**Product**
Lidar robot vacuum and mop with a self-emptying dock, sold under our brand and made under contract. 100,000 sets a year.

**Who needs it and why**
Flat owners with pets or allergies want clean floors daily and don't want to handle loose dust.

**The robot must**
- turn on the spot in a 400 mm gap between chair legs, and pass under furniture 110 mm high
- cross 15 mm door thresholds
- give at least 5,500 Pa of suction
- hold 300 ml of dust and 200 ml of water
- clean for 3 hours on one charge
- notice furniture at a head-on push of 6 N, and stay off stairs

**The dock must**
- charge the robot and empty it unaided
- store at least 2.5 litres of dust, and let the owner remove it without releasing any
- with the robot docked, fit in 600 x 400 mm of floor and 400 mm of height

**Whole set**
- 7.5 kg at most, without packing
- 230 V household mains, flat two-pin plug, 1,000 W for emptying
- indoor use with hair, grit and wet floors; daily runs
- IEC 60335-1 and 60335-2-2; laser class 1 to IEC 60825-1

**Cost**
Shelf price 399 euros, so 130 euros at the factory gate, complete.

**Maker**
A contract maker of household appliances. It has a toolroom, machining, sheet-metal work, plastics moulding, welding and assembly lines. Its regular suppliers cover castings, pressings, springs, rubber, textiles, turned parts, electronics, motors and battery packs.

# The design

## What the flat and the dock load

- **The gap.** Everything hard must lie within 200 mm of the turning point. I take a round body of 175 mm radius, 178 mm over its rubber strip.
- **The threshold.** The robot is about half of a 6.4 kg set: 3.2 kg, or 31.4 N. A wheel of 33 mm radius on a 15 mm edge has a lever of √(33² − 18²) = 27.7 mm. Lifting the whole robot takes 31.4 × 0.0277 = 0.87 N m at the two wheels.
- **The dock's suction.** A 26 kPa vacuum motor pulls on about 25,000 mm² of dust chamber: 650 N on its lid.

## Four choices that set the layout

| Choice | Taken | Alternative | Why it loses |
|---|---|---|---|
| Axle | on the body's centre, sweeping 356 mm | 40 mm further back | sweeps 2 × (178 + 40) = 436 mm |
| Emptying port | in the robot's back, facing the tower | under the belly | the 10 mm clearance leaves 6 mm inside a duct's walls; 720 mm² is then 120 mm wide and clogs with hair |
| Dust store | closed bag | cyclone and pot | tipping out the pot releases dust |
| Wheel gearing | three 4:1 stages, 64:1 | two stages, 16:1 | a quarter of the torque: 0.28 N m for the pair, against 0.87 |

The dock stacks the motor under the bag. A recess in its front takes in the robot's tail and brings the docked length to 539 mm.

## Wheels on swinging gearboxes

Each gearbox is also the suspension arm: 60 mm long, pivoting round its motor, with a 24 mm drop. A spring pulls with 20 N on a lever of 23.4 mm, which gives 20 × 23.4 / 58.7 = 8.0 N at the tyre. The arm's weight brings this to about 8.5 N. The wheel load is about 9.7 N if the robot comes out at only 2.6 kg, so the arm should stay up on a flat floor, but only just. A switch reports a dropped wheel.

| Axis | Needs | Gets |
|---|---|---|
| Each wheel | 0.44 N m on the threshold | 0.55 peak, 0.2 rated; 80 rpm, 0.28 m/s |
| Roller | 3 N on the floor × 0.5 × 20 mm = 0.03 N m, estimated | 0.048 rated, 0.25 at the current limit |
| Side brush | bristle drag, to be tested | 0.04 N m rated |
| Lidar head | bearing and belt drag, to be tested | 0.002 N m rated |

At 0.55 N m the last gear, of 16 mm pitch radius, carries 34 N on its teeth. Its axle runs in two sintered bushes. Brushed can motors drive wheels, roller and lidar: brushless ones would last longer, but each needs its own three-phase driver, and the cost aim rules that out.

## A roller that finds the floor

The roller, its motor and its gears form one unit, which pivots 29 mm behind the roller's axis. It can sink 1.5 mm and rise 5.3 mm, so it follows carpet under its own weight. A rubber bellows joins it to the bin. The driven end has a sealed ball bearing, the idle end a steel pin in a bronze bush. A jam is caught by the current limit.

## Dust and water in one drawer

The dust chamber sits between the two halves of the water tank. Below its filter it holds about 225 ml, short of 300. Widening it by 35 mm would make that up, but would take about 75 ml from a 250 ml tank and miss the water target. I keep the water, because the dock can empty the bin during a clean. To meet both targets, the robot must grow 7 mm taller below the filter, to 105.5 mm, and the chamber 22 mm wider: 225 + 48 + 58 = 331 ml of dust. The tank loses 57 ml to the wider chamber, which also cuts off its rear corners, and gains 34 ml if its filling collars rise too: 250 − 57 + 34 = 227 ml of water. The charging contacts, the bin's magnet with its sensor and the mop's rear pegs then move outward, to places still to be worked out.

## Touch, stairs and sight

The bumper slides 4 mm and also swings. Two steel leaves hold it out with 0.9 N each, and the switches close after 1.3 ± 0.4 mm. Four infrared sensors watch for edges. The lidar looks out at 85 mm, between four posts 4.4 mm wide. They hide about 7° each, so 331° stay clear.

## Holding 650 N in a thin tower

The lid and its ribbed liner are glued into a box 9 mm deep. Ribs stiffen the chamber's flat front, and inner ribs keep the bag off the walls so that air can pass. The stress and sag of lid and front at 26 kPa are still to be worked out. A two-piece riser leads from the robot's port to the bag. A folded rubber mouth and sprung contacts take up a robot that parks askew.

## Materials and processes at 100,000 a year

This volume pays for steel moulds, so nearly every housing is moulded, with screw bosses and ducts built in.

| Pieces | Material | Process and what it asks |
|---|---|---|
| Shells, chassis, ducts, frames | ABS | injection moulding; 1.5–3 mm walls, drafted |
| Bin, tank floor, windows, turret cap | PC | injection moulding; clear or tough |
| Dock base and mains covers; motor housing | ABS V0; PC-ABS V0 | injection moulding; flame-retardant |
| Gears | acetal, PA6 | injection moulding; thin webs |
| Wheel gearbox covers | PA6-GF30 | injection moulding; carry the springs |
| Tyres | TPE | moulded over ridged hubs |
| Seals, flaps, roller sleeve | EPDM | pressed, or cut from sheet |
| Gaskets, mop cloth | foam, felt | die-cut |
| Bumper leaves; contacts | 301 steel; phosphor bronze | blanked and bent |
| Axles, caster stem | C10C steel | cold headed |

Motors, blower, battery, pump, ranging module, bearings, switches, filter, bag and power supply are bought.

## Leads and hoses

Sockets round the main board's edge take nearly all of the robot's leads. Motor leads leave each arm near its pivot, where they move least. Hoses run from tank to pump and on to two drip points. In the dock, mains boards sit under their own covers, away from the motor's exhaust.

## Building and servicing

Wheel arms, roller unit, lidar and bin are built aside. The chassis is filled mainly from above, then closed by the upper shell; turret and bumper follow. Battery, brushes and mop go in from below, so they can be replaced without opening the shell. The roller's guard unclips, the caster pulls out and the filter lifts out. The dock is stacked upward from its base.

## Check against the brief

The model that follows doesn't yet have the larger bin or the caster's skid. Both change moulds and must be in before release.

| Target | Verdict |
|---|---|
| 400 mm gap | Met: 356 mm; only soft side bristles reach further |
| 110 mm furniture | Met: 98.5 mm, or 105.5 mm with the larger bin |
| 15 mm threshold | Missed: the belly's rim lifts the nose only 5 mm, so the edge meets the caster's small roller, of 11.5 mm radius, almost at its axle. A sloping skid ahead of it must lift the nose further; its depth and its drag on carpet are to be worked out. Torque suffices, 1.1 against 0.87 N m; grip is to be tested with the mop on, because lifting the nose presses it down and unloads the wheels |
| 5,500 Pa | Blower rated 6,500 Pa; to be tested at the floor |
| 300 ml dust | Missed: about 225 ml; the larger bin gives about 331 ml |
| 200 ml water | Met: filling ends at about 250 ml, or 227 ml with the larger bin |
| 3 hours | Missed at full power: 6.4 Ah / 7.4 A = 0.86 h. Three hours allow 92 Wh / 3 = 31 W; a quiet setting is to be tested. The blower alone takes 45 W at full power, so the buyer must say whether three hours at less suction will do |
| 6 N touch | To be tested: the leaves give about 4 N at the latest switching point, and friction adds to it |
| Stairs | To be tested |
| 2.5 litres, no loose dust | Volume met: 19,600 mm² × 146 mm = 2.9 litres. Dust to be tested by taking out full bags: the collar's 40 x 18 mm hole would stay open as the bag comes out, so a rubber flap 44 mm wide springs shut behind it and overlaps it by (44 − 40) / 2 = 2 mm at each side, and by 2 mm below |
| Unaided charging and emptying | To be tested |
| 600 x 400 x 400 mm | Met with the lid shut: 539 x 350 x 351 mm |
| 7.5 kg | Met by estimate: 6.4 kg |
| 230 V, 1,000 W | Met for the emptying motor; the power supply adds up to 36 W. The plug stays open: the drawn one's flat blades, 12.7 mm apart, don't fit euro-area sockets, and Europe's own flat plug carries only 2.5 A, against 1,036 / 230 = 4.5 A. The buyer must name the sockets or allow a contour plug (CEE 7/17), which is too thick to stow behind the winder's plate and needs another place |
| Hair, grit, wet floors, daily runs | Not shown: the buyer must name the years of use; the wear of motor brushes and gear teeth is then to be worked out, and tested with hair, grit and water |
| Standards | To be tested |
| 130 euros | Not costed; served by brushed motors and ABS mouldings |

Weak spots still open:
- The wheel springs leave little margin, and a full tank moves the weight back almost onto the axle, so the mop then bears on the floor. The robot must be weighed empty and full, the springs' pull set to suit, and weight moved forward if the caster lifts.
- The lid leans about 60 mm behind the dock when fully open, so the dock must be pulled off the wall. If the buyer won't have that, the lid must stop upright, at 90°, and be held there by a catch.
- The reset switch's post stands about 9 mm out of the belly's sloping rim, and must be cut back flush with it.
- Some upright shut-offs in the roller housing and riser moulds may flash.

design.py (build123d, millimetres) builds the pieces and their assembly, and ends with product, the parts list, where each made piece names the folder of its shop programs. Its other words: bodies: what moves as one, the first standing still; joins: how the copies of a body hold; joints: a tree, each at 0 in the pose drawn; stops: copies that meet at the end of a range; couples: gears, screws, belts and cables; followers: pushed along until they touch; springs: their two ends; cables: drawn only; order: each copy with the way it comes from, and how far; show: about six seconds of the product at work; bends: pressed aside as the other moves; limbs: a latch, tab or flap that bends as part of its piece; yearly: how many are made in a year; spec: the ratings, loads, sizes and flows of such a product; drives: what moves each axis. Part 1 of 5:

FILE: design.py
"""Lidar robot vacuum and mop, standing in its self-emptying dock.

The origin is on the floor under the robot's centre. The nose points to -x, the dock stands at +x, the robot's left side is -y.
"""

import functools
import math

from build123d import *


# ---- Moulding and fastening
WALL = 2
DRAFT = 1  # degrees
DEEP_DRAFT = 0.6  # on tall walls
SHUT_DRAFT = 3.5  # on the edges of openings, where the mould's halves shut on each other
CORNER, THIN_CORNER, RIB_ROOT = WALL / 2, 0.8, 0.6  # radii of the inside corners of walls, of thin walls and of ribs
PILOT, BORE, BOSS = 2.3, 3.2, 6  # pilot, clearance hole and boss of a 2.9 thread-forming screw
SMALL_PILOT, SMALL_BORE, SMALL_BOSS = 1.75, 2.5, 4.6  # the same for a 2.2 screw
PRESS, PIN_PRESS = 0.06, 0.02  # interference of a pressed bush, and of a 2 mm pin in stiff plastic, on the diameter
GRIP = 2.8  # length of a seat that goes without draft
GLUE = 0.1  # play of a glued seat, on the diameter
BOARD_T = 1.6
SIDES = (-1, 1)  # left, right

# ---- Robot body
HULL_R, HULL_Z, HULL_LEAN = 175, 22, 3  # the wall's radius at its lower edge, and how it leans in
BEVEL_Z, BEVEL_R, TOP_Z = 75.5, 170.7, 80
BELLY_Z, BELLY_R, RIM_R, RIM_Z = 10, 144, 165.5, 21.5
FLOOR_Z = BELLY_Z + WALL
CEILING_Z, DECK_Z = 75.5, 77.5
DISC_R = 159.4
SKIRT_R, SKIRT_Z = 166, 24.4  # the upper shell's wall behind the bumper
FLANK_X, FLANK_WALL = 16.5, 2.6
PANEL_ANGLE, PANEL_L, PANEL_Z, PANEL_H, PANEL_SUNK = 62.4, 98, 48.5, 37, 1.2  # sunk side panels; angles from the tail
SLOT_LENGTHS, SLOT_PITCH, SLOT_H, SLOT_ARCH = (72, 79, 86, 79, 72), 6, 2.8, 1.5
RESET_AT = (-28.5, 61.5)
TOWERS = [(x, s * y) for x, y in ((-128, 72), (5, 155), (96, 125)) for s in SIDES] + [(-44, 0)]  # shell screws
TOWER_Z = 60
DISC_HOOKS, DISC_HOOK_R, DISC_BARB = (30, 100, 160, 200, 260, 330), 152, 0.7
BUTTON_X, BUTTON_L, BUTTON_W, BUTTON_PITCH = -112, 42, 20, 20

# ---- Bumper; its angles count from the nose
BUMPER_END_X, BUMPER_LIP_R, BUMPER_TRAVEL, BUMPER_SWING = 8, 163.8, 4, 1.4  # a blow on its flank swings it about the far peg
RIB_Z, RIB_SPAN, RIB_PROUD = 33.5, 67.5, 1.5
FRONT_WINDOW = (0, 56.5, 38, 15)  # angle, height, width, tallness
SIDE_WINDOWS = [(s * 78.4, 48.5, 15, 33) for s in SIDES]
STRIP_SCREWS, STRIP_SCREW_R, STRIP_SEAT_Z = (-72, -42, -15, 15, 42, 72), 169, 26
GUIDE_X, GUIDE_Y, TAB_END_X = -146, 31, -114
LEAF_T, LEAF_H, LEAF_SCREW, LEAF_Z = 0.4, 8, (-105, 64), 25
SWITCH_PITCH, SWITCH_T, SWITCH_PILOT, SWITCH_PEG = 6.5, 5.8, 1.3, 1.9  # subminiature detector switch: its holes and thickness, its screw's pilot and its peg
LEVER_PIVOT, LEVER_L, LEVER_FREE, LEVER_PRESSED, LEVER_STOP = (-5.4, 5.3), 10.8, 32, 9.4, 2  # its lever, and the lever's angles
SWITCH_REACH = 7.2  # from the holes to the pressed lever's tip: it is 11.2 when free, closes at 9.9 +-0.4 and bottoms at 5.8
BUMPER_SWITCH = (TAB_END_X + BUMPER_TRAVEL + SWITCH_REACH, 46, 20)
CLIFF_ANGLES, CLIFF_R, CLIFF_W, CLIFF_SCREW_R, CLIFF_Z = (-58, -20.5, 20.5, 58), (151.5, 160), 21, 143, 23
EYES = [(0, 154, 48), (-78.4, 157, 40), (78.4, 157, 40)]  # infrared sensors: angle, radius, seat

# ---- Gears and wheel modules
MODULE, PINION_TEETH, GEAR_TEETH, TOOTH_SHIFT, BACKLASH = 0.8, 10, 40, 0.35, 0.14
GEAR_W, GEAR_STEP = 3.5, 3.9
STAGE = MODULE * (PINION_TEETH + GEAR_TEETH) / 2
WHEEL_R, WHEEL_W, TRACK, RIM_D, TREAD_BARS = 33, 18, 230, 56, 24
RIM_KEY, RIM_KEYS = 1.4, 12  # the ridge and the cross ribs that the tyre is moulded over
ARM_L, ARM_SLOPE, ARM_DROP, ARM_Y = 3 * STAGE, 12, 26, 125
PIVOT_X = -ARM_L * math.cos(math.radians(ARM_SLOPE))
PIVOT_Z = WHEEL_R + ARM_L * math.sin(math.radians(ARM_SLOPE))
CASE_H, COLLAR_D, STUB_D = 14.2, 27.2, 8
GEAR_LEVELS = [WALL + 0.4 + k * GEAR_STEP for k in range(3)]
CASE_SCREWS = [(u, s * 19.5) for u in (1.5 * STAGE, 2.5 * STAGE) for s in SIDES]
EAR_L, EAR_W, EAR_SWING = 23.5, 6, ARM_DROP / 2  # the spring's lever
EAR_ROOT = EAR_W + 2 * EAR_L * math.sin(math.radians(EAR_SWING))  # it tapers, so that one edge stands upright at each end of its swing
FINGER, FINGER_D, FINGER_L = (1.2, 3.6), 3, 6.8  # the pin on it that works the wheel-drop switch: beyond the spring's eye, and ahead of it
PIN_FLOOR, PIN_SLOT = -1, 0.5  # the gear pins stand in blind holes; in the cover the first one's is a slot along the arm, that much longer than wide
AXLE_D, AXLE_SQUARE, AXLE_HEX = 5, 3.5, 5.5
BUSH_D, BUSH_L, BUSH_Z = 9, 5, (1.1, CASE_H)
HOOD_SCREWS, HOOD_STEP_Z, HOOD_TOP_Z, HOOD_WALL = [(-81, 108), (42, 110), (42, 138)], 65.5, 70.5, 1.6
SPRING_Y, SPRING_D, SPRING_WIRE, SPRING_L = ARM_Y + CASE_H + WALL / 2, 6, 0.9, 82.5  # fitted, inside its hooks
SPRING_EYE, SPRING_POST = 2, 2.8  # the hole in the lever and the post on the housing that it hooks on
CAN_D, CAN_L, CAN_SCREW = 24.4, 31, 8.5  # 370 can motor

# ---- Caster and side brush
CASTER_X, CASTER_TRAIL, CASTER_R, CASTER_W, CASTER_GROOVES = -120, 6, 11.5, 20, (2.4, 6.4)
FORK_R, FORK_TOP_Z, STEM_D, STEM_SEAT_Z = 21, 27.5, 5, 39
BRUSH_AT, BRUSH_MOTOR_AT, BRUSH_SEAT_Z, BRUSH_ARMS = (-103, 107), (-100, 88), 21, (60, 180, 300)
BRUSH_SCREWS = [(-120, 93), (-81, 79)]
BRUSH_SLOPE, BRUSH_ROOT, TUFT_L = 20, (20, 6.3), 32

# ---- Main roller
ROLLER_X, ROLLER_Z, ROLLER_R, ROLLER_Y = 51, 20, 20, (-88, 80)
CORE_D, SLEEVE_D, ROLLER_TWIST, ROLLER_ROWS, ROLLER_SQUARE = 18, 21, 30, 3, 7
SLEEVE_LEAD = 5  # the sleeve's wider mouth leads it onto the core, and clears the core's gate
TUNNEL_R, TUNNEL_Y, TUNNEL_Z = 21, (-92, 84), 9
FLOAT_X, FLOAT_Z, FLOAT_Y, FLOAT_DROP, FLOAT_ANGLE = 80, 35, 45, 3, 10  # the unit rests on its roller, which can sink 1.5 and rise 5.3
ROLLER_PIN_D, ROLLER_PIN_L, ROLLER_PIN_OUT, ROLLER_BEARING = 3.98, 16, 5.6, (15, 21, 4)  # a steel pin at the idle end, a sealed 6702 bearing at the driven end
MOUTH_W, MOUTH_H, MOUTH_X = 70, 17, 80  # the two spigots that meet the bin
CUFF_L, BELLOWS_SQUEEZE = 4, 2.2  # a bellows on each spigot
ROLLER_MOTOR, ROLLER_STEP_TEETH, ROLLER_TEETH = (63, 55.6), 18, 30
GEARBOX_SCREWS, GEARBOX_H = [(29, 32), (73, 32)], 11
GUARD_HOOK_Y, GUARD_CATCH_Z, KERB_X, KERB_Z = (-62.5, 62.5), 24, 15.5, 21
CAP_SCREW = (81.3, 55)

# ---- Air, water and power
FAN_AT, FAN_D, FAN_SEAT_D, FAN_Z, FAN_POCKET = (-17, -62), 62, 52, (23.5, 48), (12, -87.3)
FAN_HOLE = (28, 21.4)  # from the jacket's pocket up into the outlet channel
DUCT_Z, DUCT_SCREWS = 52, [(-41, -29), (-36, -96), (81.8, -70)]
DUCT_TOP_Z = DUCT_Z + MOUTH_H - 1.5
SLEEVE_WALL, SLEEVE_L = 1.5, 6  # the silicone sleeve round the pump, squeezed by a fifth
PUMP_AT, PUMP_Z, PUMP_D, VALVE_AT, DRIPS = (57, -135), 19, 16, (-102, 33), [(81.8, -80), (81.8, 80)]
SPEAKER_AT, SPEAKER_D = (60, 116.5), 23
BATTERY_X, BATTERY_L, BATTERY_W, BATTERY_SCREWS = -73.5, 132, 38, [(-99.5, -33), (-99.5, 33), (-47, -17), (-47, 45)]
MAIN_BOARD_Z, MAIN_BOARD_HOLES = 58, [(x, s * y) for x, y in ((-61, 56), (-132, 14)) for s in SIDES]
MAIN_BOARD_OUTLINE = [(-54, -66), (-54, 66), (-112, 66), (-142, 36), (-142, -36), (-112, -66)]
MAIN_PLUGS = {  # side-entry sockets on the board's edge: x, y, the way that they face, JST series and poles; only plugs of like use are alike
    "fan": (-54, -43, 0, "VH4"), "charge": (-54, -29.5, 0, "XH2"), "pump": (-54, -21.5, 0, "PH2"), "buttons": (-54, -10, 0, "ZH6"),
    "lidar": (-54, 12.5, 0, "PH5"), "roller": (-54, 24.5, 0, "VH2"), "speaker": (-54, 34, 0, "GH2"), "navigation": (-54, 45, 0, "PH4"),
    "left wheel": (-73, -66, 270, "PH6"), "left drop": (-85, -66, 270, "ZH2"), "battery": (-98, -66, 270, "VH3"),
    "right wheel": (-72.3, 66, 90, "PH6"), "right drop": (-83.7, 66, 90, "ZH2"), "reset": (-91.4, 66, 90, "ZH2"), "bin": (-99.8, 66, 90, "PH3"),
    "left eye": (-117, -61, 225, "PH3"), "cliff 1": (-123.6, -54.4, 225, "PH3"), "left bumper": (-130, -48, 225, "ZH2"), "front eye": (-136.4, -41.6, 225, "PH3"),
    "brush": (-117.1, 60.9, 135, "XH3"), "right eye": (-124.3, 53.7, 135, "PH3"), "cliff 4": (-130.8, 47.2, 135, "PH3"), "right bumper": (-136.9, 41.1, 135, "ZH2"),
    "cliff 2": (-142, -25, 180, "PH3"), "cliff 3": (-142, 25, 180, "PH3")}
NAV_PLUG, BUTTON_PLUG, PLUG_H = (0, -35, 270, "PH4"), (0, -15, 270, "PH6"), 2.4
BATTERY_PLUG_Y, BATTERY_PLUG_H = -72, 28  # the pack plugs in beside itself, in its bay
NAV_BOARD_AT, NAV_BOARD_SIZE = (-19, 46, 20), (35, 70)
NAV_BOARD_HOLES = [(a * 13.5, b * 31) for a in SIDES for b in SIDES]
ANTENNA_AT, RADIO_Y = (-8, 112, HOOD_TOP_Z), 15  # the antenna lies on the right wheel housing, clear of boards and motors
BUTTON_BOARD_AT, BUTTON_BOARD_SIZE, BUTTON_BOARD_HOLES = (BUTTON_X, 0, 68), (60, 30), [(-25, 0), (25, 0)]

# ---- Lidar
TURRET_R, TURRET_Z, TURRET_BAND_Z, TURRET_RING_R, TURRET_POST_W, HEAD_R = 36, 98.5, 90.5, 42.5, 4.4, 32
LIDAR_Z, LIDAR_SCREW_R, LIDAR_SCREW_ANGLES, LIDAR_MOTOR_Y = 62, 39, (45, 135, 225, 315), 48
LIDAR_BEARING_Z, ROTOR_Z, BELT_Z, BELT_D, BIG_PULLEY, SMALL_PULLEY = 66.5, 74.5, 70, 1.5, 50, 10
CAP_EARS, CAP_EAR_R, CAP_EAR_Z = (20, 160, 270), 47, 74  # the turret cap's screws, under the top disc
BEAM_Z, LENS_Y, HEAD_SCREW_R, RANGER_SCREW_R = 85, 12, 28.6, 20
VANES, VANE_R, VANE_Z = 15, 20.3, (66.7, 70.2)  # the ring of vanes that gives the head's angle
FORK_GAP, FORK_T, FORK_W = 2, 1.2, 3  # the light barrier that straddles it

# ---- Bin, tank and mop
BAY_X, BAY_Y, BAY_NOTCH = 85, 113.6, 42
BIN_X, BIN_Y, BIN_R, BIN_Z, BIN_TOP_Z = 88, 113, 173, 26, 73
CHAMBER_X, CHAMBER_Y, CHAMBER_Z, RAMP_X, SUMP_X = (90.6, 157), 52, 15, 124, 145  # a ramp leads from the floor to the port
INLET_W, INLET_H, INLET_FLAP_T, INLET_OPEN = MOUTH_W - 6, MOUTH_H - 4, 0.6, 70
PORT_W, PORT_H, PORT_Z, FLAP_OPEN = 46, 21, 38.5, 50
LATCH_W, LATCH_TRAVEL, LATCH_SCREW_X, LATCH_SPRING_X, LATCH_FLOOR_Z = 26, 3, 161.8, 168, 51
BIN_HINGE, BIN_LID_Z, BIN_LID_OPEN, BIN_OUT = (89.7, 71.4), 70.4, 186, 160  # the lid folds right over the bin's front, clear of the filter frame
PAD_X, PAD_Y, PAD_Z, STRIP_T = 164.6, 58, 64, 0.4
STRIP_SCREW_X = (95, 150)
FILLERS, FILL_D, FULL_Z = [(110, s * 90) for s in SIDES], 12, 57  # a vented filler in each half of the tank; their collars end the filling at 250 ml
BIN_MAGNET, BIN_SENSOR = (96.5, 72), (82.7, 72)  # the robot senses its bin
MOP_Y, MOP_Z, MOP_PEGS = 140, 4, [(x, s * y) for x, y in ((99, 98), (140, 74)) for s in SIDES]
PEG_SOCKET, PEG_SLOT = 4.1, 2  # a round socket and one that much longer across the robot locate the mop; the two behind are that much wider all round
MOP_MAGNETS, MAGNET_D, MAGNET_T, HOOK_TAPES = [(118, s * 86) for s in SIDES], 8, 3, [(104, -95), (104, 95), (158, 0)]
CLOTH_X, PLATE_T, PLATE_W = 76.5, 1, 200

# ---- Dock; its pieces have their origin on the floor under its middle
DOCK_X, DOCK_A, DOCK_B = 256, 105.6, 130.6  # half depth and half width at the seam
DOCK_FRONT_R, DOCK_SIDE_R, DOCK_CORNER_R = 230, 135, 92
DOCK_WALL, DOCK_DRAFT, CORE_DRAFT = 3, 0.55, 0.85  # the tower narrows up and down from its seam
FOOT_Z, SEAM_Z, RIM_TOP_Z, LID_Z, CROWN_Z, CROWN_R = 1, 171, 338.6, 339, 350.5, 2600
RECESS_X, RECESS_Y, RECESS_Z = -81.5, 107, 118
REAR_X, REAR_Y, REAR_Z, REAR_CORNER = 84, 68, 126, 37
VENT_D, VENT_PITCH, VENT_ROWS, VENT_COLUMNS, VENT_Z = 3.2, 10, 13, 11, 70.5
TARGET_W, TARGET_H, TARGET_Z, TARGET_BLOCK, TARGET_DEPTH = 156, 37, 96.5, 82, 18
HOLDER_W, HOLDER_H, HOLDER_STROKE = 20, 18, (-3, 2)
DISPLAY_D, DISPLAY_Z, DISPLAY_SUNK = 62, 268, 1.3
DISPLAY_BOARD_X, DISPLAY_BOARD_SIZE, DISPLAY_BOARD_HOLES = -96, (34, 36), [(-12.5, 0), (12.5, 0)]
DISPLAY_PLUGS = {"control board": (0, -18, 270, "PH6"), "bag": (-17, 10, 180, "PH2"), "vacuum": (17, 10, 0, "PH3")}
NOTCH_W, NOTCH_H = 50, 7
HINGE_X, HINGE_Z, HINGE_W, LID_OPEN = 97, 343, 107, 109
HINGE_LUG_Y, HINGE_R, HINGE_PIN_D, HINGE_PIN_Y, HINGE_PIN_L = (15.25, 26.75), 2.7, 2.5, 11, 20  # with the lid open, the pins can be driven out
WINDER_W, WINDER_Z, WINDER_CORNER, WINDER_SEAT_X = 105, (11, 110), 25, 96
WINDER_SCREWS, CORD_Z = [(s * 20, z) for s in SIDES for z in (40.5, 80.5)], 17
PLUG_AT = (-41.5, 75)  # the plug is stowed behind the winder's plate
CORD_D, CORD_HOLE, CORD_OUT = 5.6, (11.1, 10), 5  # round 2 x 0.75 cord, the hole of its strain relief bush, and how far from the wall it runs
BASE_SCREWS, BASE_LUG_Z = [(x, s * y) for x, y in ((-50, 106), (61, 99)) for s in SIDES], 13
FEET = [(x, s * y) for x, y in ((-18, 101), (72, 80)) for s in SIDES]
VAC_X, VAC_R, VAC_Z, VAC_SEAT_Z, VAC_JOINT_Z, VAC_TOP_Z = 14, 62, (58, 168), 50, 122, 176
BAG_INSET, BAG_WALL, BAG_FRONT_X, BAG_FLOOR_Z, INLET_Z = 21, 3, -45, 178, 292
DECK_SCREWS = [(x, s * y) for x, y in ((-51, 70), (0, 116)) for s in SIDES]
RISER_W, RISER_T, RISER_X = 44, 22, -62
SUPPLY_AT, SUPPLY_HOLES = (5, 81, 11), [(a * 35, b * 20) for a in SIDES for b in SIDES]
CONTROL_BOARD_AT, CONTROL_BOARD_SIZE = (5, -81, 11), (84, 54)
CONTROL_PLUGS = {  # upright sockets, no two alike: x, y, JST series and poles; the mains ones have only their outer pins
    "mains": (34, 13, "VH3"), "supply in": (30, 2, "VH5"), "motor": (32, -9, "VH4"), "supply out": (-13, 21, "XH2"), "contacts": (-24, 21, "PH2"), "beacon": (-36, 13, "PH3"), "display": (-27.3, -22, "PH6")}
CONTROL_BOARD_HOLES = [(a * 38, b * 23) for a in SIDES for b in SIDES]
COVER_SIZE, COVER_Z, COVER_SCREWS, COVER_SEAT_Z = (92, 62), 46, [(s * 50, 0) for s in SIDES], 10  # the flame-retardant cover of each mains board
LEAD_SLOTS, LEAD_SLOT_W, LEAD_SLOT_Z = (-28, 28), 13, (29, 36)  # its slots for the leads, which tongues on the base close from below


# ======== Sketch and feature helpers

def sin(angle):
    return math.sin(math.radians(angle))


def cos(angle):
    return math.cos(math.radians(angle))


def tan(angle):
    return math.tan(math.radians(angle))


def polar(r, angle, x=0, y=0):
    return x + r * cos(angle), y + r * sin(angle)


def circle(d, x=0, y=0):
    with BuildSketch() as sketch:
        with Locations((x, y)):
            Circle(d / 2)
    return sketch.face()


def circles(d, points):
    return [circle(d, *point) for point in points]


def polygon(points, r=0):
    """A closed outline. A point's third number, or else r, rounds that corner."""
    face = Face(Wire.make_polygon([point[:2] for point in points]))
    for point in points:
        if radius := point[2] if len(point) > 2 else r:
            face = face.fillet_2d(radius, [face.vertices().sort_by_distance((*point[:2], 0))[0]])
    return face if face.normal_at().Z > 0 else -face


def rect(x0, x1, y0, y1, r=0):
    return polygon([(x0, y0), (x1, y0), (x1, y1), (x0, y1)], r)


def centred(w, h, r=0, x=0, y=0):
    return rect(x - w / 2, x + w / 2, y - h / 2, y + h / 2, r)


def wrap(*rounds):
    """The outline that a band takes round circles (x, y, r), listed counter-clockwise."""
    normals = []
    for (x0, y0, r0), (x1, y1, r1) in zip(rounds, rounds[1:] + rounds[:1]):
        normals.append(math.degrees(math.atan2(y1 - y0, x1 - x0) - math.acos((r0 - r1) / math.hypot(x1 - x0, y1 - y0))))
    edges = []
    for k, (x, y, r) in enumerate(rounds):
        start, sweep = normals[k - 1], (normals[k] - normals[k - 1]) % 360
        x1, y1, r1 = rounds[(k + 1) % len(rounds)]
        edges.append(Edge.make_three_point_arc(*(polar(r, start + sweep * t, x, y) for t in (0, 0.5, 1))))
        edges.append(Edge.make_line(polar(r, normals[k], x, y), polar(r1, normals[k], x1, y1)))
    return Face(Wire(edges))


def stadium(w, h, x=0, y=0):
    dx, dy, r = max(w - h, 0) / 2, max(h - w, 0) / 2, min(w, h) / 2
    return wrap((x - dx, y - dy, r), (x + dx, y + dy, r))


def grown(profile, by):
    face = Face(profile.faces()[0].outer_wire().offset_2d(by, kind=Kind.INTERSECTION))
    return face if face.normal_at().Z > 0 else -face


def band(profile, width):
    """A strip of that width just inside an outline."""
    return profile - grown(profile, -width)


def faces_of(profiles):
    return [face for profile in (profiles if isinstance(profiles, list) else [profiles]) for face in profile.faces()]


def prism(profiles, a, b, draft=DRAFT, along="z"):
    """Sketches extruded from a to b along an axis, narrowing toward b by the draft. Across x a sketch is drawn in (y, z), across y in (x, z)."""
    plane = {"z": Plane.XY.offset(a), "x": Plane.YZ.offset(a), "y": Plane.XZ.offset(-a)}[along]
    way = {"z": Vector(0, 0, 1), "x": Vector(1, 0, 0), "y": Vector(0, 1, 0)}[along] * math.copysign(1, b - a)
    solids = []
    for face in faces_of(profiles):
        solid = Solid.extrude(plane * face, way * abs(b - a))
        if draft:
            walls = [wall for wall in solid.faces() if abs(wall.normal_at().dot(way)) < 0.5]
            solid = solid.draft(walls, Plane(plane.origin, z_dir=way), draft)
        solids.append(solid)
    return solids[0] if len(solids) == 1 else solids


def pad(profiles, a, b, draft=DRAFT, along="z"):
    add(prism(profiles, a, b, draft, along))


def pocket(profiles, a, b, draft=DRAFT, along="z"):
    add(prism(profiles, a, b, draft, along), mode=Mode.SUBTRACT)


def through(profiles, a, b, along="z"):
    pocket(profiles, a, b, 0, along)


def remove(solids):
    add(solids, mode=Mode.SUBTRACT)


def sharp_edges(part, inside=True):
    """A part's inside corners, or else its outside ones."""
    meeting, found = {}, []
    for face in part.faces():
        for edge in face.edges():
            meeting.setdefault(edge, []).append((face, edge))
    for edge, pair in meeting.items():
        if len(pair) == 2:
            first, second = (face.normal_at(edge @ 0.5) for face, _ in pair)
            if first.cross(second).dot(pair[0][1] % 0.5) * (-1 if inside else 1) > 0.3:
                found.append(edge)
    return found


def lies_at(edge, *heights):
    return any(abs((edge @ 0.1).Z - z) + abs((edge @ 0.6).Z - z) < 1e-3 for z in heights)


def rounded(body, z, r):
    """A body whose edges at that height are rounded."""
    return body.fillet(r, [edge for edge in body.edges() if lies_at(edge, z)])


def rounded_all(body, open_z, outside, inside):
    """A body whose outside and inside corners are all rounded, but for the rim at which it is open."""
    body = body.fillet(outside, [edge for edge in sharp_edges(body, inside=False) if not lies_at(edge, open_z)])
    hollows = sharp_edges(body)
    return body.fillet(inside, hollows) if hollows else body


def turned(points, x=0, y=0):
    """An outline of (radius, height) revolved about an upright axis."""
    return Pos(x, y) * Solid.revolve(Plane.XZ * polygon(points), 360, Axis.Z)


def bosses(points, a, b, small=False, depth=None, along="z"):
    """Screw bosses that stand from a to b, cored for their screws."""
    d, pilot = (SMALL_BOSS, SMALL_PILOT) if small else (BOSS, PILOT)
    pad(circles(d, points), b, a, -DEEP_DRAFT, along)
    depth = depth or abs(b - a)
    pocket(circles(pilot, points), b, b + math.copysign(depth, a - b), DEEP_DRAFT if depth > 4 * pilot else 0, along)


def posts(points, a, b, small=False, depth=9):
    """Tall bosses, cored out from under the floor at a."""
    bosses(points, a, b, small, depth)
    pocket(circles(2.6 if small else 3.6, points), b - depth - 1.5, a - 1, -DEEP_DRAFT)


def screw_wells(points, a, b):
    """Hollow towers from the underside at a, for screws that go up into what lies on them at b."""
    pad(circles(9.4, points), b, a, -DEEP_DRAFT)
    pocket(circles(6.2, points), b - WALL, a - 1, -DEEP_DRAFT)
    through(circles(BORE, points), b - WALL, b)


def switch_fixing(screw, peg, seat, depth):
    """A microswitch's two bosses: one with a pilot for its screw, one with a peg."""
    pad(circles(SMALL_BOSS - 0.4, [screw, peg]), seat, seat - depth, -DEEP_DRAFT)
    pad(circle(SWITCH_PEG, *peg), seat, seat + 2.8, 0)
    through(circle(SWITCH_PILOT, *screw), seat, seat - 5)


def press_seat(d, x, floor, mouth):
    """The seat of a pressed bush: straight at its floor, then drafted as a lead-in."""
    grip = floor + math.copysign(GRIP, mouth - floor)
    through(circle(d - PRESS, x), floor, grip)
    pocket(circle(d - PRESS, x), grip, mouth, -DRAFT)


def gear_outline(teeth, shift=0, phase=0):
    """Involute spur teeth of 20 degrees; one tooth points along the phase angle."""
    pitch = MODULE * teeth / 2
    base, tip, root = pitch * cos(20), pitch + MODULE * (1 + shift - 0.05), pitch - MODULE * (1.25 - shift)
    involute = lambda r: math.degrees(math.tan(t := math.acos(base / r)) - t)
    half = lambda r: math.degrees((MODULE * (math.pi / 2 + 2 * shift * tan(20)) - BACKLASH / 2) / (2 * pitch)) + involute(pitch) - involute(r)
    foot = max(base, root)
    flank = (foot, (foot + tip) / 2, tip)
    edges = []
    for k in range(teeth):
        mid, following = phase + k * 360 / teeth, phase + (k + 1) * 360 / teeth
        edges += [Edge.make_three_point_arc(*(polar(r, mid - half(r)) for r in flank)),
                  Edge.make_line(polar(tip, mid - half(tip)), polar(tip, mid + half(tip))),
                  Edge.make_three_point_arc(*(polar(r, mid + half(r)) for r in flank[::-1]))]
        gap = [polar(r, mid + half(foot)) for r in sorted({foot, root}, reverse=True)] + [polar(r, following - half(foot)) for r in sorted({foot, root})]
        edges += [Edge.make_line(p, q) for p, q in zip(gap, gap[1:])]
    return Face(Wire(edges))


def both(points):
    """Points on the right side, and their mirror images on the left."""
    return [(x, s * y) for x, y in points for s in SIDES]


def sided(points, side):
    return [(p[0], side * p[1], *p[2:]) for p in points]


# ======== Robot: body

def hull_r(z):
    return HULL_R - (z - HULL_Z) * tan(HULL_LEAN)


def hull(inset=0):
    """The cone of the robot's wall, or one that far inside it."""
    return turned([(0, 0), (hull_r(0) - inset, 0), (hull_r(100) - inset, 100), (0, 100)])


def from_nose(r, angle):
    return polar(r, 180 - angle)


def toward(angle):
    """Turns what is drawn along +x to that angle from the nose."""
    return Rot(0, 0, 180 - angle)


def on_wall(z):
    return Pos(hull_r(z), 0, z) * Rot(0, -HULL_LEAN, 0)


def wall_band(section, z, angle, span):
    """A band bent round the wall. section: (height over the wall, half width) from the inside out; angle counts from the tail."""
    whole = on_wall(z) * (Plane.XZ * polygon(section + [(h, -w) for h, w in section[::-1]]))
    return Rot(0, 0, angle - span) * Solid.revolve(whole, 2 * span, Axis.Z)


def wall_rib(section, z, angle, span):
    """The same with round ends."""
    half = Plane.XZ * polygon([(section[0][0], 0), *section, (section[-1][0], 0)])
    ends = [Rot(0, 0, s * span) * on_wall(z) * Rot(90 - s * 90, 0, 0) * Solid.revolve(half, 180, -Axis.X) for s in SIDES]
    return Rot(0, 0, angle) * wall_band(section, z, 0, span).fuse(*ends)


def belly_z(r):
    return BELLY_Z + (r - BELLY_R) * (RIM_Z - 0.5 - BELLY_Z) / (RIM_R - BELLY_R)


def belly_skin(low, high):
    """A layer of the belly's cone, between two heights over its outside."""
    return turned([(BELLY_R, BELLY_Z + low), (RIM_R, belly_z(RIM_R) + low), (RIM_R, belly_z(RIM_R) + high), (BELLY_R, BELLY_Z + high)])


def cliff_outline(by=0):
    return rect(CLIFF_R[0] - by, CLIFF_R[1] + min(by, 0.8), -CLIFF_W / 2 - by, CLIFF_W / 2 + by, 1.5)


def well_outline(side, by=0):
    """Outside of a wheel well, from the motor's end round the wheel."""
    points = [(-77 - by, 102 - by), (38 + by, 102 - by), (38 + by, 147.6 + by), (-50 - by / 2, 147.6 + by), (-52 - by / 2, 144 + by), (-73.5 - by / 2, 144 + by), (-77 - by, 141.4 + by / 2)]
    return polygon(sided(points, side))


def saddle(x, z, d, way, flare=1.2):
    """A bearing slot of that width which opens upward (1) or downward (-1)."""
    return wrap((x, z, d / 2), (x, z + way * 20, d / 2 + 20 * sin(flare)))


def battery_outline(by=0):
    """The pack's bay, with a pocket for its plug."""
    return centred(BATTERY_W + 1.6 + 2 * by, BATTERY_L + 1.6 + 2 * by, 2 + by, BATTERY_X) + centred(15 + 2 * by, 16 + 2 * by, 2 + by, BATTERY_X, BATTERY_PLUG_Y + 2.5)


def battery_cover_outline(by=0):
    ears = [wrap((x, y, 3.6 + by), (BATTERY_X, y, 3.6 + by)) for x, y in BATTERY_SCREWS]
    return battery_outline(1.2 + by).fuse(*ears)


def switch_holes(place, side):
    """The inboard and the outboard hole of a switch that lies across the robot."""
    return [(place[0], side * (place[1] + s * SWITCH_PITCH / 2)) for s in SIDES]


def footed(body, r):
    """A body on the chassis's floor, with a fillet round its foot."""
    whole = prism(circle(2 * RIM_R), BELLY_Z, FLOOR_Z, 0) + body
    return whole.fillet(r, [edge for edge in sharp_edges(whole) if lies_at(edge, FLOOR_Z)])


def make_chassis():
    bay_top = FLOOR_Z + BATTERY_W + 1
    caster_top = FORK_TOP_Z + 1 + WALL
    with BuildPart() as chassis:
        # wheel wells, with saddles for the arms' pivots and gaps for the outer cliff sensors
        pad([band(well_outline(s), 1.5) for s in SIDES], PIVOT_Z, BELLY_Z, -DEEP_DRAFT)
        fillet(sharp_edges(chassis.part), THIN_CORNER)
        for s in SIDES:
            through(saddle(PIVOT_X, PIVOT_Z, COLLAR_D + 0.4, 1), s * 98, s * 108, "y")
            through(saddle(PIVOT_X, PIVOT_Z, STUB_D + 0.3, 1), s * 140, s * 148, "y")
        pocket([rect(-90, -68, s * 111.5, s * 150) for s in SIDES], PIVOT_Z, BELLY_Z, DEEP_DRAFT)
        add(turned([(0, BELLY_Z), (RIM_R, BELLY_Z), (RIM_R, RIM_Z), (RIM_R - 3.4, RIM_Z), (BELLY_R - 0.5, FLOOR_Z), (0, FLOOR_Z)]))
        fillet([edge for edge in sharp_edges(chassis.part) if edge.geom_type != GeomType.CIRCLE or edge.radius < WALL], THIN_CORNER)
        # battery bay, caster well and side brush well, open from below
        add(footed(rounded_all(prism(battery_outline(WALL + 0.3), FLOOR_Z, bay_top + WALL, DEEP_DRAFT), FLOOR_Z, WALL + CORNER, WALL + 0.5), WALL))
        add(footed(rounded(prism(circle(2 * FORK_R + 6, CASTER_X), FLOOR_Z, caster_top), caster_top, WALL + CORNER), CORNER))
        pad(rect(CASTER_X + FORK_R - 3, BATTERY_X - BATTERY_W / 2, -9, 9), FLOOR_Z, caster_top)
        pad(circle(STEM_D + 4, CASTER_X), caster_top, STEM_SEAT_Z)
        pad(circle(33, *BRUSH_AT), BELLY_Z, BRUSH_SEAT_Z)
        pad([wrap((x, y, 5.2), (BATTERY_X, y, 5.2)) for x, y in BATTERY_SCREWS], FLOOR_Z, FLOOR_Z + 1.5, 0)
        pad(circles(10, BATTERY_SCREWS), FLOOR_Z, 16)
        bosses(BATTERY_SCREWS, 16, 21, small=True, depth=1)
        # kerb round the roller's opening, and the ring that carries the fan
        add(footed(prism(rect(KERB_X, BAY_X + 1, -102.4, 102.4), FLOOR_Z, KERB_Z), CORNER))
        channel = prism(rect(80.2, BAY_X, -100.4, 100.4), KERB_Z, FLOOR_Z)
        remove(rounded(channel, FLOOR_Z, CORNER) + (channel & prism(centred(6, 10, 0, *BIN_SENSOR), FLOOR_Z, KERB_Z, 0)))  # square under the bin's sensor
        add(footed(prism(band(circle(FAN_SEAT_D, *FAN_AT), 1.6) - centred(8, 30, 0, FAN_AT[0], FAN_AT[1] + 20), FLOOR_Z, FAN_Z[0] - 1.5), THIN_CORNER))
        pad(band(circle(SPEAKER_D + 3.6, *SPEAKER_AT), 1.6), FLOOR_Z, FLOOR_Z + 3, 0)
        pad(band(circle(PUMP_D + 1.6 * SLEEVE_WALL + 2.8, *PUMP_AT), 1.4), PUMP_Z + SLEEVE_L, BELLY_Z, -DEEP_DRAFT)
        pad(centred(PUMP_D + 3.4, 1.4, 0, *PUMP_AT), PUMP_Z, BELLY_Z, -DEEP_DRAFT)
        add(footed(prism([rect(-42, 16, y - 0.7, y + 0.7) for y in (0, 45)] + [rect(-19.7, -18.3, 0, 102.5)], FLOOR_Z, FLOOR_Z + 5, DEEP_DRAFT), RIB_ROOT))  # floor ribs
        # shell towers with their screw wells, and the seats of wheel housings, boards, sensors and duct
        pad([rect(x - math.copysign(4.8, x), x - math.copysign(1.4, x), y - 2.4, y + 2.4) for x, y in both(HOOD_SCREWS)], PIVOT_Z, BELLY_Z, -DEEP_DRAFT)
        posts(both(HOOD_SCREWS), BELLY_Z, PIVOT_Z)
        pad(circles(9.4, TOWERS), TOWER_Z, BELLY_Z, -DEEP_DRAFT)
        pad(centred(3.6, 4.8, 0, DUCT_SCREWS[2][0] + 3.2, DUCT_SCREWS[2][1]), DUCT_Z, BELLY_Z, -DEEP_DRAFT)
        posts(DUCT_SCREWS, BELLY_Z, DUCT_Z)
        for angle, r, z in EYES:
            posts([from_nose(r, angle)], BELLY_Z, z, small=True, depth=7)
        bosses(MAIN_BOARD_HOLES[:2], bay_top, MAIN_BOARD_Z, small=True, depth=5.8)
        posts(MAIN_BOARD_HOLES[2:], caster_top - WALL, MAIN_BOARD_Z, small=True, depth=7)
        bosses([(NAV_BOARD_AT[0] + x, NAV_BOARD_AT[1] + y) for x, y in NAV_BOARD_HOLES], FLOOR_Z, NAV_BOARD_AT[2], small=True)
        bosses([from_nose(CLIFF_SCREW_R, angle) for angle in CLIFF_ANGLES], FLOOR_Z - 1, CLIFF_Z, small=True, depth=11)
        bosses(BRUSH_SCREWS, FLOOR_Z - 1, BRUSH_SEAT_Z, small=True, depth=5.6)
        for x, y in both([LEAF_SCREW]):  # a fence behind each leaf's foot keeps it from turning
            pad(rect(x + 1.5, x + LEAF_FOOT + 0.5, y - 0.8, y + 0.8), LEAF_Z, FLOOR_Z, -DEEP_DRAFT)
            pad(rect(x + LEAF_FOOT + 0.05, x + LEAF_FOOT + 1.5, y - LEAF_FOOT, y + LEAF_FOOT), LEAF_Z + 1.5, FLOOR_Z, -DEEP_DRAFT)
        bosses(both([LEAF_SCREW]), FLOOR_Z, LEAF_Z, small=True)
        # the bumper's guide pegs and the seats of its switches
        pad(circles(8.4, both([(GUIDE_X, GUIDE_Y)])), FLOOR_Z, HULL_Z - 0.2)
        pad(circles(4, both([(GUIDE_X, GUIDE_Y)])), HULL_Z - 0.2, HULL_Z + 2.8, 0)
        pocket(circles(4.4, both([(GUIDE_X, GUIDE_Y)])), BELLY_Z, HULL_Z - 2.4)
        for s in SIDES:
            switch_fixing(*switch_holes(BUMPER_SWITCH, s), BUMPER_SWITCH[2], BUMPER_SWITCH[2] - FLOOR_Z)
        # the belly's cone, and the bin's bay with its rails
        remove(turned([(BELLY_R, BELLY_Z), (RIM_R, belly_z(RIM_R)), (HULL_R, belly_z(RIM_R)), (HULL_R, 0), (BELLY_R, 0)]))
        through(rect(BAY_X + 1, HULL_R, -HULL_R, HULL_R), 0, HULL_Z)
        tail = circle(2 * (HULL_R - FLANK_WALL) - 0.8) & rect(FLANK_X + 3.5, HULL_R, -HULL_R, HULL_R)
        pad(tail - (circle(2 * RIM_R - 5) & rect(0, BAY_X, -HULL_R, HULL_R)) - rect(BAY_X, HULL_R, -BIN_Y + 4, BIN_Y - 4), HULL_Z, HULL_Z + WALL, 0)
        pad(band(circle(2 * RIM_R), 2.5) & rect(FLANK_X + 3.5, BAY_X + 1, -HULL_R, HULL_R), RIM_Z, HULL_Z, 0)
        sill = polygon([(BAY_X - 0.2, BELLY_Z), (BAY_X + 2.2, BELLY_Z), (BAY_X + 2.4, HULL_Z), (BAY_X, HULL_Z)])
        add(prism(sill, -RIM_R, RIM_R, 0, "y") & turned([(0, BELLY_Z), (BELLY_R, BELLY_Z), (RIM_R, belly_z(RIM_R)), (RIM_R, HULL_Z), (0, HULL_Z)]))
        bay = polygon([(BAY_X, -BAY_Y - 2.4), (123, -BAY_Y - 2.4), (123, -BAY_Y), (BAY_X + 2.4, -BAY_Y, CORNER), (BAY_X + 2.4, BAY_Y, CORNER), (123, BAY_Y), (123, BAY_Y + 2.4), (BAY_X, BAY_Y + 2.4)])
        pad(bay, HULL_Z, CEILING_Z - 1, DEEP_DRAFT)
        through(polygon([(-BAY_NOTCH, HULL_Z), (BAY_NOTCH, HULL_Z), (BAY_NOTCH + 1, TOP_Z), (-BAY_NOTCH - 1, TOP_Z)]), BAY_X - 1, BIN_X, "x")
        pad([rect(BAY_X + 1, BIN_X - 0.1, s * 86, s * 88) for s in SIDES], HULL_Z, 30, DEEP_DRAFT)  # stops for the bin
        guide = [(BAY_X + 2, BIN_Y + 0.2), (104, BIN_Y + 0.2), (112, BAY_Y + 0.2), (BAY_X + 2, BAY_Y + 0.2)]  # ribs that centre it
        pad([polygon(sided(guide, s)) for s in SIDES], HULL_Z + WALL, HULL_Z + WALL + GRIP, 0)
        x, y, z = RESET_SWITCH  # the post of the reset switch
        pad(rect(x - 3.5, x + 3.5, y - 1.4, y) + rect(x - 0.6, x + 0.6, y - 7, y - 1), z + 3.5, BELLY_Z, -DEEP_DRAFT)
        through([circle(4 - PRESS, s * PAD_Y, PAD_Z) for s in SIDES] + [circle(6 + GLUE, *VALVE_AT)], BAY_X - 1, BIN_X, "x")
        # openings for the wheels and the roller, with the roller's pivot saddles
        pocket([polygon(sided([(-54, 104.1), (35.9, 104.1), (35.9, 145.5), (-49, 145.5), (-51, 141.9), (-54, 141.9)], s)) for s in SIDES], 20, 0, 0.5)
        pad([rect(FLOAT_X - 4, BAY_X + 1, s * (FLOAT_Y + 0.4), s * (FLOAT_Y + 3)) for s in SIDES], FLOAT_Z + 2.2, FLOOR_Z, -DEEP_DRAFT)
        pocket(rect(17.2, 78.5, -99.9, 99.9), KERB_Z, 0, DEEP_DRAFT)
        through(rect(70, 78.5, -FLOAT_Y - 4, FLOAT_Y + 4), KERB_Z, KERB_Z + 2.5)
        pocket([rect(76, 80.4, y - 4.5, y + 4.5) for y in GUARD_HOOK_Y], KERB_Z, 0, DEEP_DRAFT)  # the guard's latches swing back as the unit sinks
        through(saddle(FLOAT_X, FLOAT_Z, 4.3, 1), -FLOAT_Y - 4, FLOAT_Y + 4, "y")
        pad([centred(3.6, 4, 0, x + 2.6, y) for x, y in both([CAP_SCREW])], FLOAT_Z + 2.2, BELLY_Z, -DEEP_DRAFT)
        posts(both([CAP_SCREW]), BELLY_Z, FLOAT_Z + 2.2, small=True, depth=7)
        pad([rect(79.5, BAY_X + 1, y - 2.6, y + 2.6) for _, y in DRIPS], FLOOR_Z, FLOOR_Z + 6)  # sockets of the water hoses
        pocket(circles(2.5, DRIPS), FLOOR_Z + 6, FLOOR_Z)
        # hollows that open downward
        remove(rounded(prism(battery_outline(0.3), BELLY_Z, bay_top, DEEP_DRAFT), bay_top, CORNER))
        through(battery_cover_outline(0.2), BELLY_Z, FLOOR_Z)
        pocket(circles(7.6, BATTERY_SCREWS), FLOOR_Z, 14)
        through(circles(SMALL_PILOT, BATTERY_SCREWS), FLOOR_Z, 21)
        through(centred(13.6, 8.6, 1, BATTERY_X, BATTERY_PLUG_Y), bay_top - CORNER, bay_top + WALL)  # the main board's lead
        remove(rounded(prism(circle(2 * FORK_R + 2, CASTER_X), BELLY_Z, caster_top - WALL), caster_top - WALL, CORNER))
        pad(circle(STEM_D + 4, CASTER_X), caster_top - WALL, FORK_TOP_Z + 0.1, 0)  # thrust face
        through(circle(STEM_D + 0.15, CASTER_X), FORK_TOP_Z, STEM_SEAT_Z)
        pocket(circle(STEM_D + 1.2, CASTER_X), FORK_TOP_Z + 0.1, FORK_TOP_Z + 1.3, 25)  # closes the stem's grip ring as it goes in
        remove(rounded(prism(circle(29, *BRUSH_AT), BELLY_Z, BRUSH_SEAT_Z - WALL), BRUSH_SEAT_Z - WALL, CORNER))
        through(circle(7, *BRUSH_AT), BELLY_Z, BRUSH_SEAT_Z)
        pocket(circles(6.2, TOWERS), TOWER_Z - WALL, 0, -DEEP_DRAFT)
        through(circles(BORE, TOWERS) + circles(1.2, DRIPS), 0, TOWER_Z)
        through(circles(3, [SPEAKER_AT] + [polar(6, angle, *SPEAKER_AT) for angle in range(0, 360, 60)]), 0, FLOOR_Z)
        remove([toward(angle) * prism(cliff_outline(), 0, HULL_Z, 0) for angle in CLIFF_ANGLES])
        feet = [edge for edge in sharp_edges(chassis.part) if 13 < edge.length < 40 and (edge @ 0).Z <= HULL_Z + WALL + 0.1]  # of posts, towers and the bay's cheeks
        fillet([edge for edge in feet if edge.is_closed or (lies_at(edge, HULL_Z + WALL) and edge.length > 30)], RIB_ROOT)
    return chassis.part

def shell_room(by=0):
    """The room under the upper shell, or one that reaches that far into its walls."""
    front = prism(circle(2 * (SKIRT_R - WALL + by)), HULL_Z - 1, CEILING_Z + by, DEEP_DRAFT)
    wall = FLANK_WALL - by
    rear = turned([(0, HULL_Z - 1), (hull_r(HULL_Z - 1) - wall, HULL_Z - 1), (hull_r(BEVEL_Z) - wall, BEVEL_Z), (BEVEL_R - wall + 0.6, TOP_Z - WALL + by),
                   (DISC_R + 2.6 - by, TOP_Z - WALL + by), (DISC_R + 2.4 - by, CEILING_Z + by), (0, CEILING_Z + by)])
    return front + (rear & prism(rect(FLANK_X + WALL - by, 200, -200, 200), HULL_Z - 1, TOP_Z, DEEP_DRAFT))


def on_panel(along, z):
    """The x and z of a place that lies so far behind the middle of a side panel."""
    return hull_r(z) * cos(PANEL_ANGLE - math.degrees(math.asin(along / hull_r(z)))), z


RESET_SWITCH = (on_panel(*RESET_AT)[0], 153.5, RESET_AT[1])  # behind the reset hole


def arched_slot(start, end, z, height=SLOT_H):
    """A slot of the side panels, between two places along it, as seen from the side."""
    line = Wire([Edge.make_three_point_arc(*(on_panel(s, z + SLOT_ARCH * (0.5 - (s / 40) ** 2)) for s in (start + height / 2, (start + end) / 2, end - height / 2)))])
    return Face(line.offset_2d(height / 2))


def sunk_panel():
    """A bevelled, slightly arched hollow in the wall, drawn about +x."""
    def rim(depth, x=None):
        outline, points = stadium(PANEL_L - 4 * depth, PANEL_H - 4 * depth).outer_wire(), []
        for k in range(48):
            y, up, _ = outline @ (k / 48)
            z = PANEL_Z + up + SLOT_ARCH * (0.5 - (y / 40) ** 2)
            points.append((x or math.sqrt((hull_r(z) - depth) ** 2 - y * y), y, z))
        return Wire([Edge.make_spline(points, periodic=True, parameters=list(range(49)))])
    return Solid.make_loft([rim(1.8, 150), rim(1.8), rim(-0.6), rim(-0.6, 185)], ruled=True) - hull(PANEL_SUNK)


LIDAR_SCREWS, CAP_SCREWS = [polar(LIDAR_SCREW_R, angle) for angle in LIDAR_SCREW_ANGLES], [polar(CAP_EAR_R, angle) for angle in CAP_EARS]


def lidar_plan(by=0):
    return wrap((0, 0, HEAD_R + 1 + by), (0, LIDAR_MOTOR_Y, 14 + by)).fuse(*[wrap((0, 0, 8 + by), (*screw, 3.8 + by)) for screw in LIDAR_SCREWS])


def cap_ears(by=0):
    return [Rot(0, 0, angle) * wrap((TURRET_R + 4, 0, 3 + by), (CAP_EAR_R, 0, 3 + by)) for angle in CAP_EARS]


def lidar_well():
    return prism(lidar_plan(1.4), DECK_Z, LIDAR_Z, SHUT_DRAFT)


def skirt_notches():
    """The gaps in the wall behind the bumper, for its windows and its screw bosses."""
    gaps = [(angle, w + 10, z + h / 2 + 4) for angle, z, w, h in (FRONT_WINDOW, *SIDE_WINDOWS)] + [(angle, 19, STRIP_SEAT_Z + 9) for angle in STRIP_SCREWS]
    foot = lambda w, z: w / 2 + (z - 20) * tan(SHUT_DRAFT)
    return [toward(angle) * prism(polygon([(-foot(w, z), 20), (foot(w, z), 20), (w / 2, z), (-w / 2, z)]), 158, HULL_R, 0, "x") for angle, w, z in gaps]


def make_upper_shell():
    slots = [arched_slot(-length / 2, length / 2, PANEL_Z - 0.5 + (k - 2) * SLOT_PITCH) for k, length in enumerate(SLOT_LENGTHS)]
    with BuildPart() as shell:
        add(turned([(0, HULL_Z), (HULL_R, HULL_Z), (hull_r(BEVEL_Z), BEVEL_Z), (BEVEL_R, TOP_Z), (DISC_R + 0.6, TOP_Z), (DISC_R + 0.4, DECK_Z), (0, DECK_Z)]))
        add(prism(rect(FLANK_X, 200, -200, 200), HULL_Z, TOP_Z, DEEP_DRAFT), mode=Mode.INTERSECT)
        pad(circle(2 * SKIRT_R), SKIRT_Z, DECK_Z, DEEP_DRAFT)
        remove(shell_room())
        # sunk panels: the fan's outlet on the left; grooves, a sound slot and the reset hole on the right
        remove([Rot(0, 0, s * PANEL_ANGLE) * sunk_panel() for s in SIDES])
        through(slots, -110, -180, "y")
        remove([slot - hull(PANEL_SUNK + 0.3) for slot in prism(slots, 110, 180, 0, "y")])
        through([arched_slot(-33, 35, PANEL_Z - 0.5, 2.2), circle(2.2, *on_panel(*RESET_AT))], 110, 180, "y")
        # openings for the bin, the sensors and the bumper's screw bosses
        through(polygon([(-BAY_Y - 0.3, 20), (BAY_Y + 0.3, 20), (BAY_Y - 0.3, BIN_TOP_Z + 1.5, 5), (0.3 - BAY_Y, BIN_TOP_Z + 1.5, 5)]), 110, 180, "x")
        remove(skirt_notches())
        # bosses, ribs and holes under the deck
        bosses(TOWERS, CEILING_Z, TOWER_Z)
        bosses([(BUTTON_X + x, y) for x, y in BUTTON_BOARD_HOLES], CEILING_Z, BUTTON_BOARD_AT[2] + BOARD_T, small=True)
        pad([rect(BIN_X + 6, 150, s * 30, s * 31.4) for s in SIDES], CEILING_Z, BIN_LID_Z + WALL + 0.2, DEEP_DRAFT)  # hold the bin's lid down on its seal
        pad(circle(4, STOP_RIB_X + 0.8, STOP_RIB_Y), CEILING_Z, DUCT_TOP_Z + 1.6)  # backs the duct where the roller unit stops against it
        through([stadium(6, 12, BUTTON_X + s * BUTTON_PITCH / 2, 2) for s in SIDES], CEILING_Z, DECK_Z)
        # the lidar drops in from above onto four hangers, and the turret cap's ears into three cups
        pad(circles(13.6, LIDAR_SCREWS), CEILING_Z, LIDAR_Z - WALL, SHUT_DRAFT)
        pad(cap_ears(1.9), CEILING_Z, CAP_EAR_Z - WALL)
        remove(lidar_well())
        pocket(cap_ears(0.4), DECK_Z, CAP_EAR_Z)
        pad(circles(SMALL_BOSS, LIDAR_SCREWS), LIDAR_Z - WALL, LIDAR_Z - 4.8, 0)
        pad(circles(SMALL_BOSS, CAP_SCREWS), CAP_EAR_Z - WALL, CAP_EAR_Z - 4.7, 0)
        through(circles(SMALL_PILOT, LIDAR_SCREWS + CAP_SCREWS), LIDAR_Z - 5, CAP_EAR_Z)
        # each of the disc's hooks catches under a bar that springs aside, between two slots
        slits = [rect(DISC_HOOK_R - 2, DISC_HOOK_R + 0.1, -15, 15, 0.8), rect(DISC_HOOK_R + 1.6, DISC_HOOK_R + 3.4, -15, 15, 0.8)]
        through([Rot(0, 0, angle) * slit for angle in DISC_HOOKS for slit in slits], CEILING_Z, DECK_Z)
    return shell.part


def make_top_disc():
    under = TOP_Z - WALL
    barb = [(0, 0.05), (DISC_BARB, 0.05 - DISC_BARB), (-0.3, -2.1), (-1.1, -2.1)]  # it lets go on a ramp of 45 degrees
    hook = polygon([(DISC_HOOK_R - 1.3, under), (DISC_HOOK_R, under), *[(DISC_HOOK_R + r, CEILING_Z + z) for r, z in barb]])
    with BuildPart() as top:
        add(turned([(TURRET_RING_R + 0.4, under), (DISC_R, under), (DISC_R, TOP_Z - 0.4), (DISC_R - 0.4, TOP_Z), (TURRET_RING_R + 0.4, TOP_Z)]))
        pad([band(circle(d), 1.1) for d in (106, 280)], under, DECK_Z, 0)  # ribs that lie on the deck
        add([Rot(0, 0, angle) * prism(hook, -4, 4, 0, "y") for angle in DISC_HOOKS])
        through(stadium(BUTTON_L + 0.4, BUTTON_W + 0.4, BUTTON_X), DECK_Z, TOP_Z)
    return top.part


def make_button_cap():
    """Two soft keys in one cap."""
    keys = [(s * BUTTON_PITCH / 2, 0) for s in SIDES]
    height = TOP_Z - DECK_Z
    with BuildPart() as cap:
        pad(stadium(BUTTON_L, BUTTON_W), 0, height)
        pocket(stadium(BUTTON_L - 3, BUTTON_W - 3), 0, height - 1.4)
        pocket(circles(11, keys), height, height - 0.2, 45)
        pad(circles(3, keys), height - 1.4, -2.65)  # plungers, 0.25 over the switches
    return cap.part


def make_turret_cap():
    post = polygon([(33.9, DECK_Z), (37, DECK_Z), (37, TOP_Z), (TURRET_R + 0.4, TOP_Z), (TURRET_R, TURRET_BAND_Z), (33.6, TURRET_BAND_Z)])
    gusset = polygon([(TURRET_R - 1, TOP_Z), (37.4, TOP_Z), (TURRET_R - 0.2, TURRET_BAND_Z), (TURRET_R - 1, TURRET_BAND_Z)])
    drafted = lambda profile, w, a, b: prism(profile, -3, 3, 0, "y") & prism(rect(30, 40, -w / 2, w / 2), a, b)
    leg = drafted(post, TURRET_POST_W, TURRET_BAND_Z, DECK_Z) + drafted(gusset, TURRET_POST_W - 0.6, TOP_Z, TURRET_BAND_Z)
    with BuildPart() as cap:
        add(turned([(0, TURRET_Z), (TURRET_R - 0.5, TURRET_Z, 0.8), (TURRET_R, TURRET_BAND_Z), (33.6, TURRET_BAND_Z), (33.4, TURRET_Z - WALL), (0, TURRET_Z - WALL)]))
        add(turned([(TURRET_R + 0.5, DECK_Z), (TURRET_RING_R, DECK_Z), (TURRET_RING_R, TOP_Z), (41.3, TOP_Z), (41, TOP_Z - 0.6), (39.8, TOP_Z - 0.6), (39.5, TOP_Z), (TURRET_R + 0.4, TOP_Z)]))
        add([Rot(0, 0, angle) * leg for angle in range(0, 360, 90)])
        pad(cap_ears(), CAP_EAR_Z + WALL, CAP_EAR_Z, 0)
        pad([ear & circle(2 * TURRET_RING_R + 0.4) for ear in cap_ears()], DECK_Z, CAP_EAR_Z + WALL, 0)
        through(circles(SMALL_BORE, CAP_SCREWS), CAP_EAR_Z, DECK_Z)
    return cap.part


# ======== Robot: bumper and sensors

BUMPER_INSIDE = [(BUMPER_LIP_R, TOP_Z - WALL + 0.3), (BEVEL_R - 1.4, TOP_Z - WALL), (hull_r(BEVEL_Z) - WALL, BEVEL_Z), (HULL_R - WALL, HULL_Z)]


def make_bumper():
    with BuildPart() as bumper:
        add(turned([(HULL_R, HULL_Z), (hull_r(BEVEL_Z), BEVEL_Z), (BEVEL_R, TOP_Z), (BUMPER_LIP_R, TOP_Z), *BUMPER_INSIDE]))
        add(prism(rect(-200, BUMPER_END_X, -200, 200), HULL_Z, TOP_Z, DEEP_DRAFT), mode=Mode.INTERSECT)
        add(wall_rib([(-0.5, 7.5), (RIB_PROUD, 3)], RIB_Z, 180, RIB_SPAN))
        for angle, z, w, h in (FRONT_WINDOW, *SIDE_WINDOWS):
            remove(toward(angle) * prism(stadium(w, h, 0, z), 160, 180, 0, "x"))
            remove(toward(angle) * prism(stadium(w - 5, h - 5, 0, z), hull_r(z) - 4.4, hull_r(z) + 2, -45, "x") - hull(1.5))
        # bosses for the retaining strip
        boss = prism(wrap((STRIP_SCREW_R, 0, SMALL_BOSS / 2), (STRIP_SCREW_R + 2.2, 0, SMALL_BOSS / 2)), STRIP_SEAT_Z, STRIP_SEAT_Z + 7, -DEEP_DRAFT)
        add([toward(angle) * boss for angle in STRIP_SCREWS])
        through(circles(SMALL_PILOT, [from_nose(STRIP_SCREW_R, angle) for angle in STRIP_SCREWS]), STRIP_SEAT_Z, STRIP_SEAT_Z + 5.8)
    return bumper.part


def make_rubber_strip():
    with BuildPart() as strip:
        add(wall_band([(RIB_PROUD, 2.3), (RIB_PROUD + 1.5, 2.2), (RIB_PROUD + 2, 1.7)], RIB_Z, 180, RIB_SPAN + 1))
        remove([Rot(0, 0, 180 + s * RIB_SPAN) * prism(rect(0, s * 5, RIB_Z - 4, RIB_Z + 4) - circle(4.8, 0, RIB_Z), 170, 185, 0, "x") for s in SIDES])
    return strip.part


SWING_SLIDE = GUIDE_Y * sin(BUMPER_SWING)  # how far the bumper's middle goes back as it swings


def make_retaining_strip():
    """Screwed under the bumper, it slides and swings between the chassis and the upper shell, on two pegs."""
    screws = [from_nose(STRIP_SCREW_R, angle) for angle in STRIP_SCREWS]
    tab = [(-166, GUIDE_Y - 5), (TAB_END_X, GUIDE_Y - 5), (TAB_END_X, 54), (TAB_END_X - 4, 54), (TAB_END_X - 6, GUIDE_Y + 4), (-166, GUIDE_Y + 4)]
    rim = circle(2 * (HULL_R - WALL) - 0.6) & rect(-HULL_R, -12, -HULL_R, HULL_R)
    with BuildPart() as strip:
        pad(rim - circle(2 * SKIRT_R - 5.4), HULL_Z, HULL_Z + WALL, 0)
        pad((rim & rect(-23, 0, -HULL_R, HULL_R)) - circle(2 * SKIRT_R - 13), HULL_Z, HULL_Z + WALL, 0)  # its ends stay under the shell when it swings
        pad([polygon(sided(tab, s)) for s in SIDES], HULL_Z, HULL_Z + WALL, 0)
        pad([rect(TAB_END_X - 3, TAB_END_X, s * (GUIDE_Y - 5), s * GUIDE_Y) for s in SIDES], HULL_Z + WALL, LEAF_Z + LEAF_H + 1, DEEP_DRAFT)
        pad(circles(7.2, screws), HULL_Z + WALL, STRIP_SEAT_Z)
        for s in SIDES:  # room for the wheel wells
            swung = Pos(GUIDE_X, 0) * Rot(0, 0, s * BUMPER_SWING) * Pos(SWING_SLIDE - BUMPER_TRAVEL - GUIDE_X, 0)
            through(swung * well_outline(s, 0.6), HULL_Z, HULL_Z + WALL)
        through(circles(4.8, screws), HULL_Z, HULL_Z + 2.2)
        through(circles(SMALL_BORE, screws), HULL_Z, STRIP_SEAT_Z)
        through([stadium(4.2 + BUMPER_TRAVEL, 4.2, GUIDE_X - BUMPER_TRAVEL / 2, s * GUIDE_Y) for s in SIDES], HULL_Z, HULL_Z + WALL)
    return strip.part


LEAF_BEND_R, LEAF_FOOT, LEAF_ROOT, LEAF_L = 1.6, 4, 7, 30
LEAF_KINK, LEAF_FREE = 6, 2.5  # the blade is kinked toward the strip, and that much further when free: 0.9 N as fitted
LEAF_X = TAB_END_X - 0.2 + LEAF_L * sin(LEAF_KINK) - LEAF_SCREW[0]  # the front of its root, from its screw
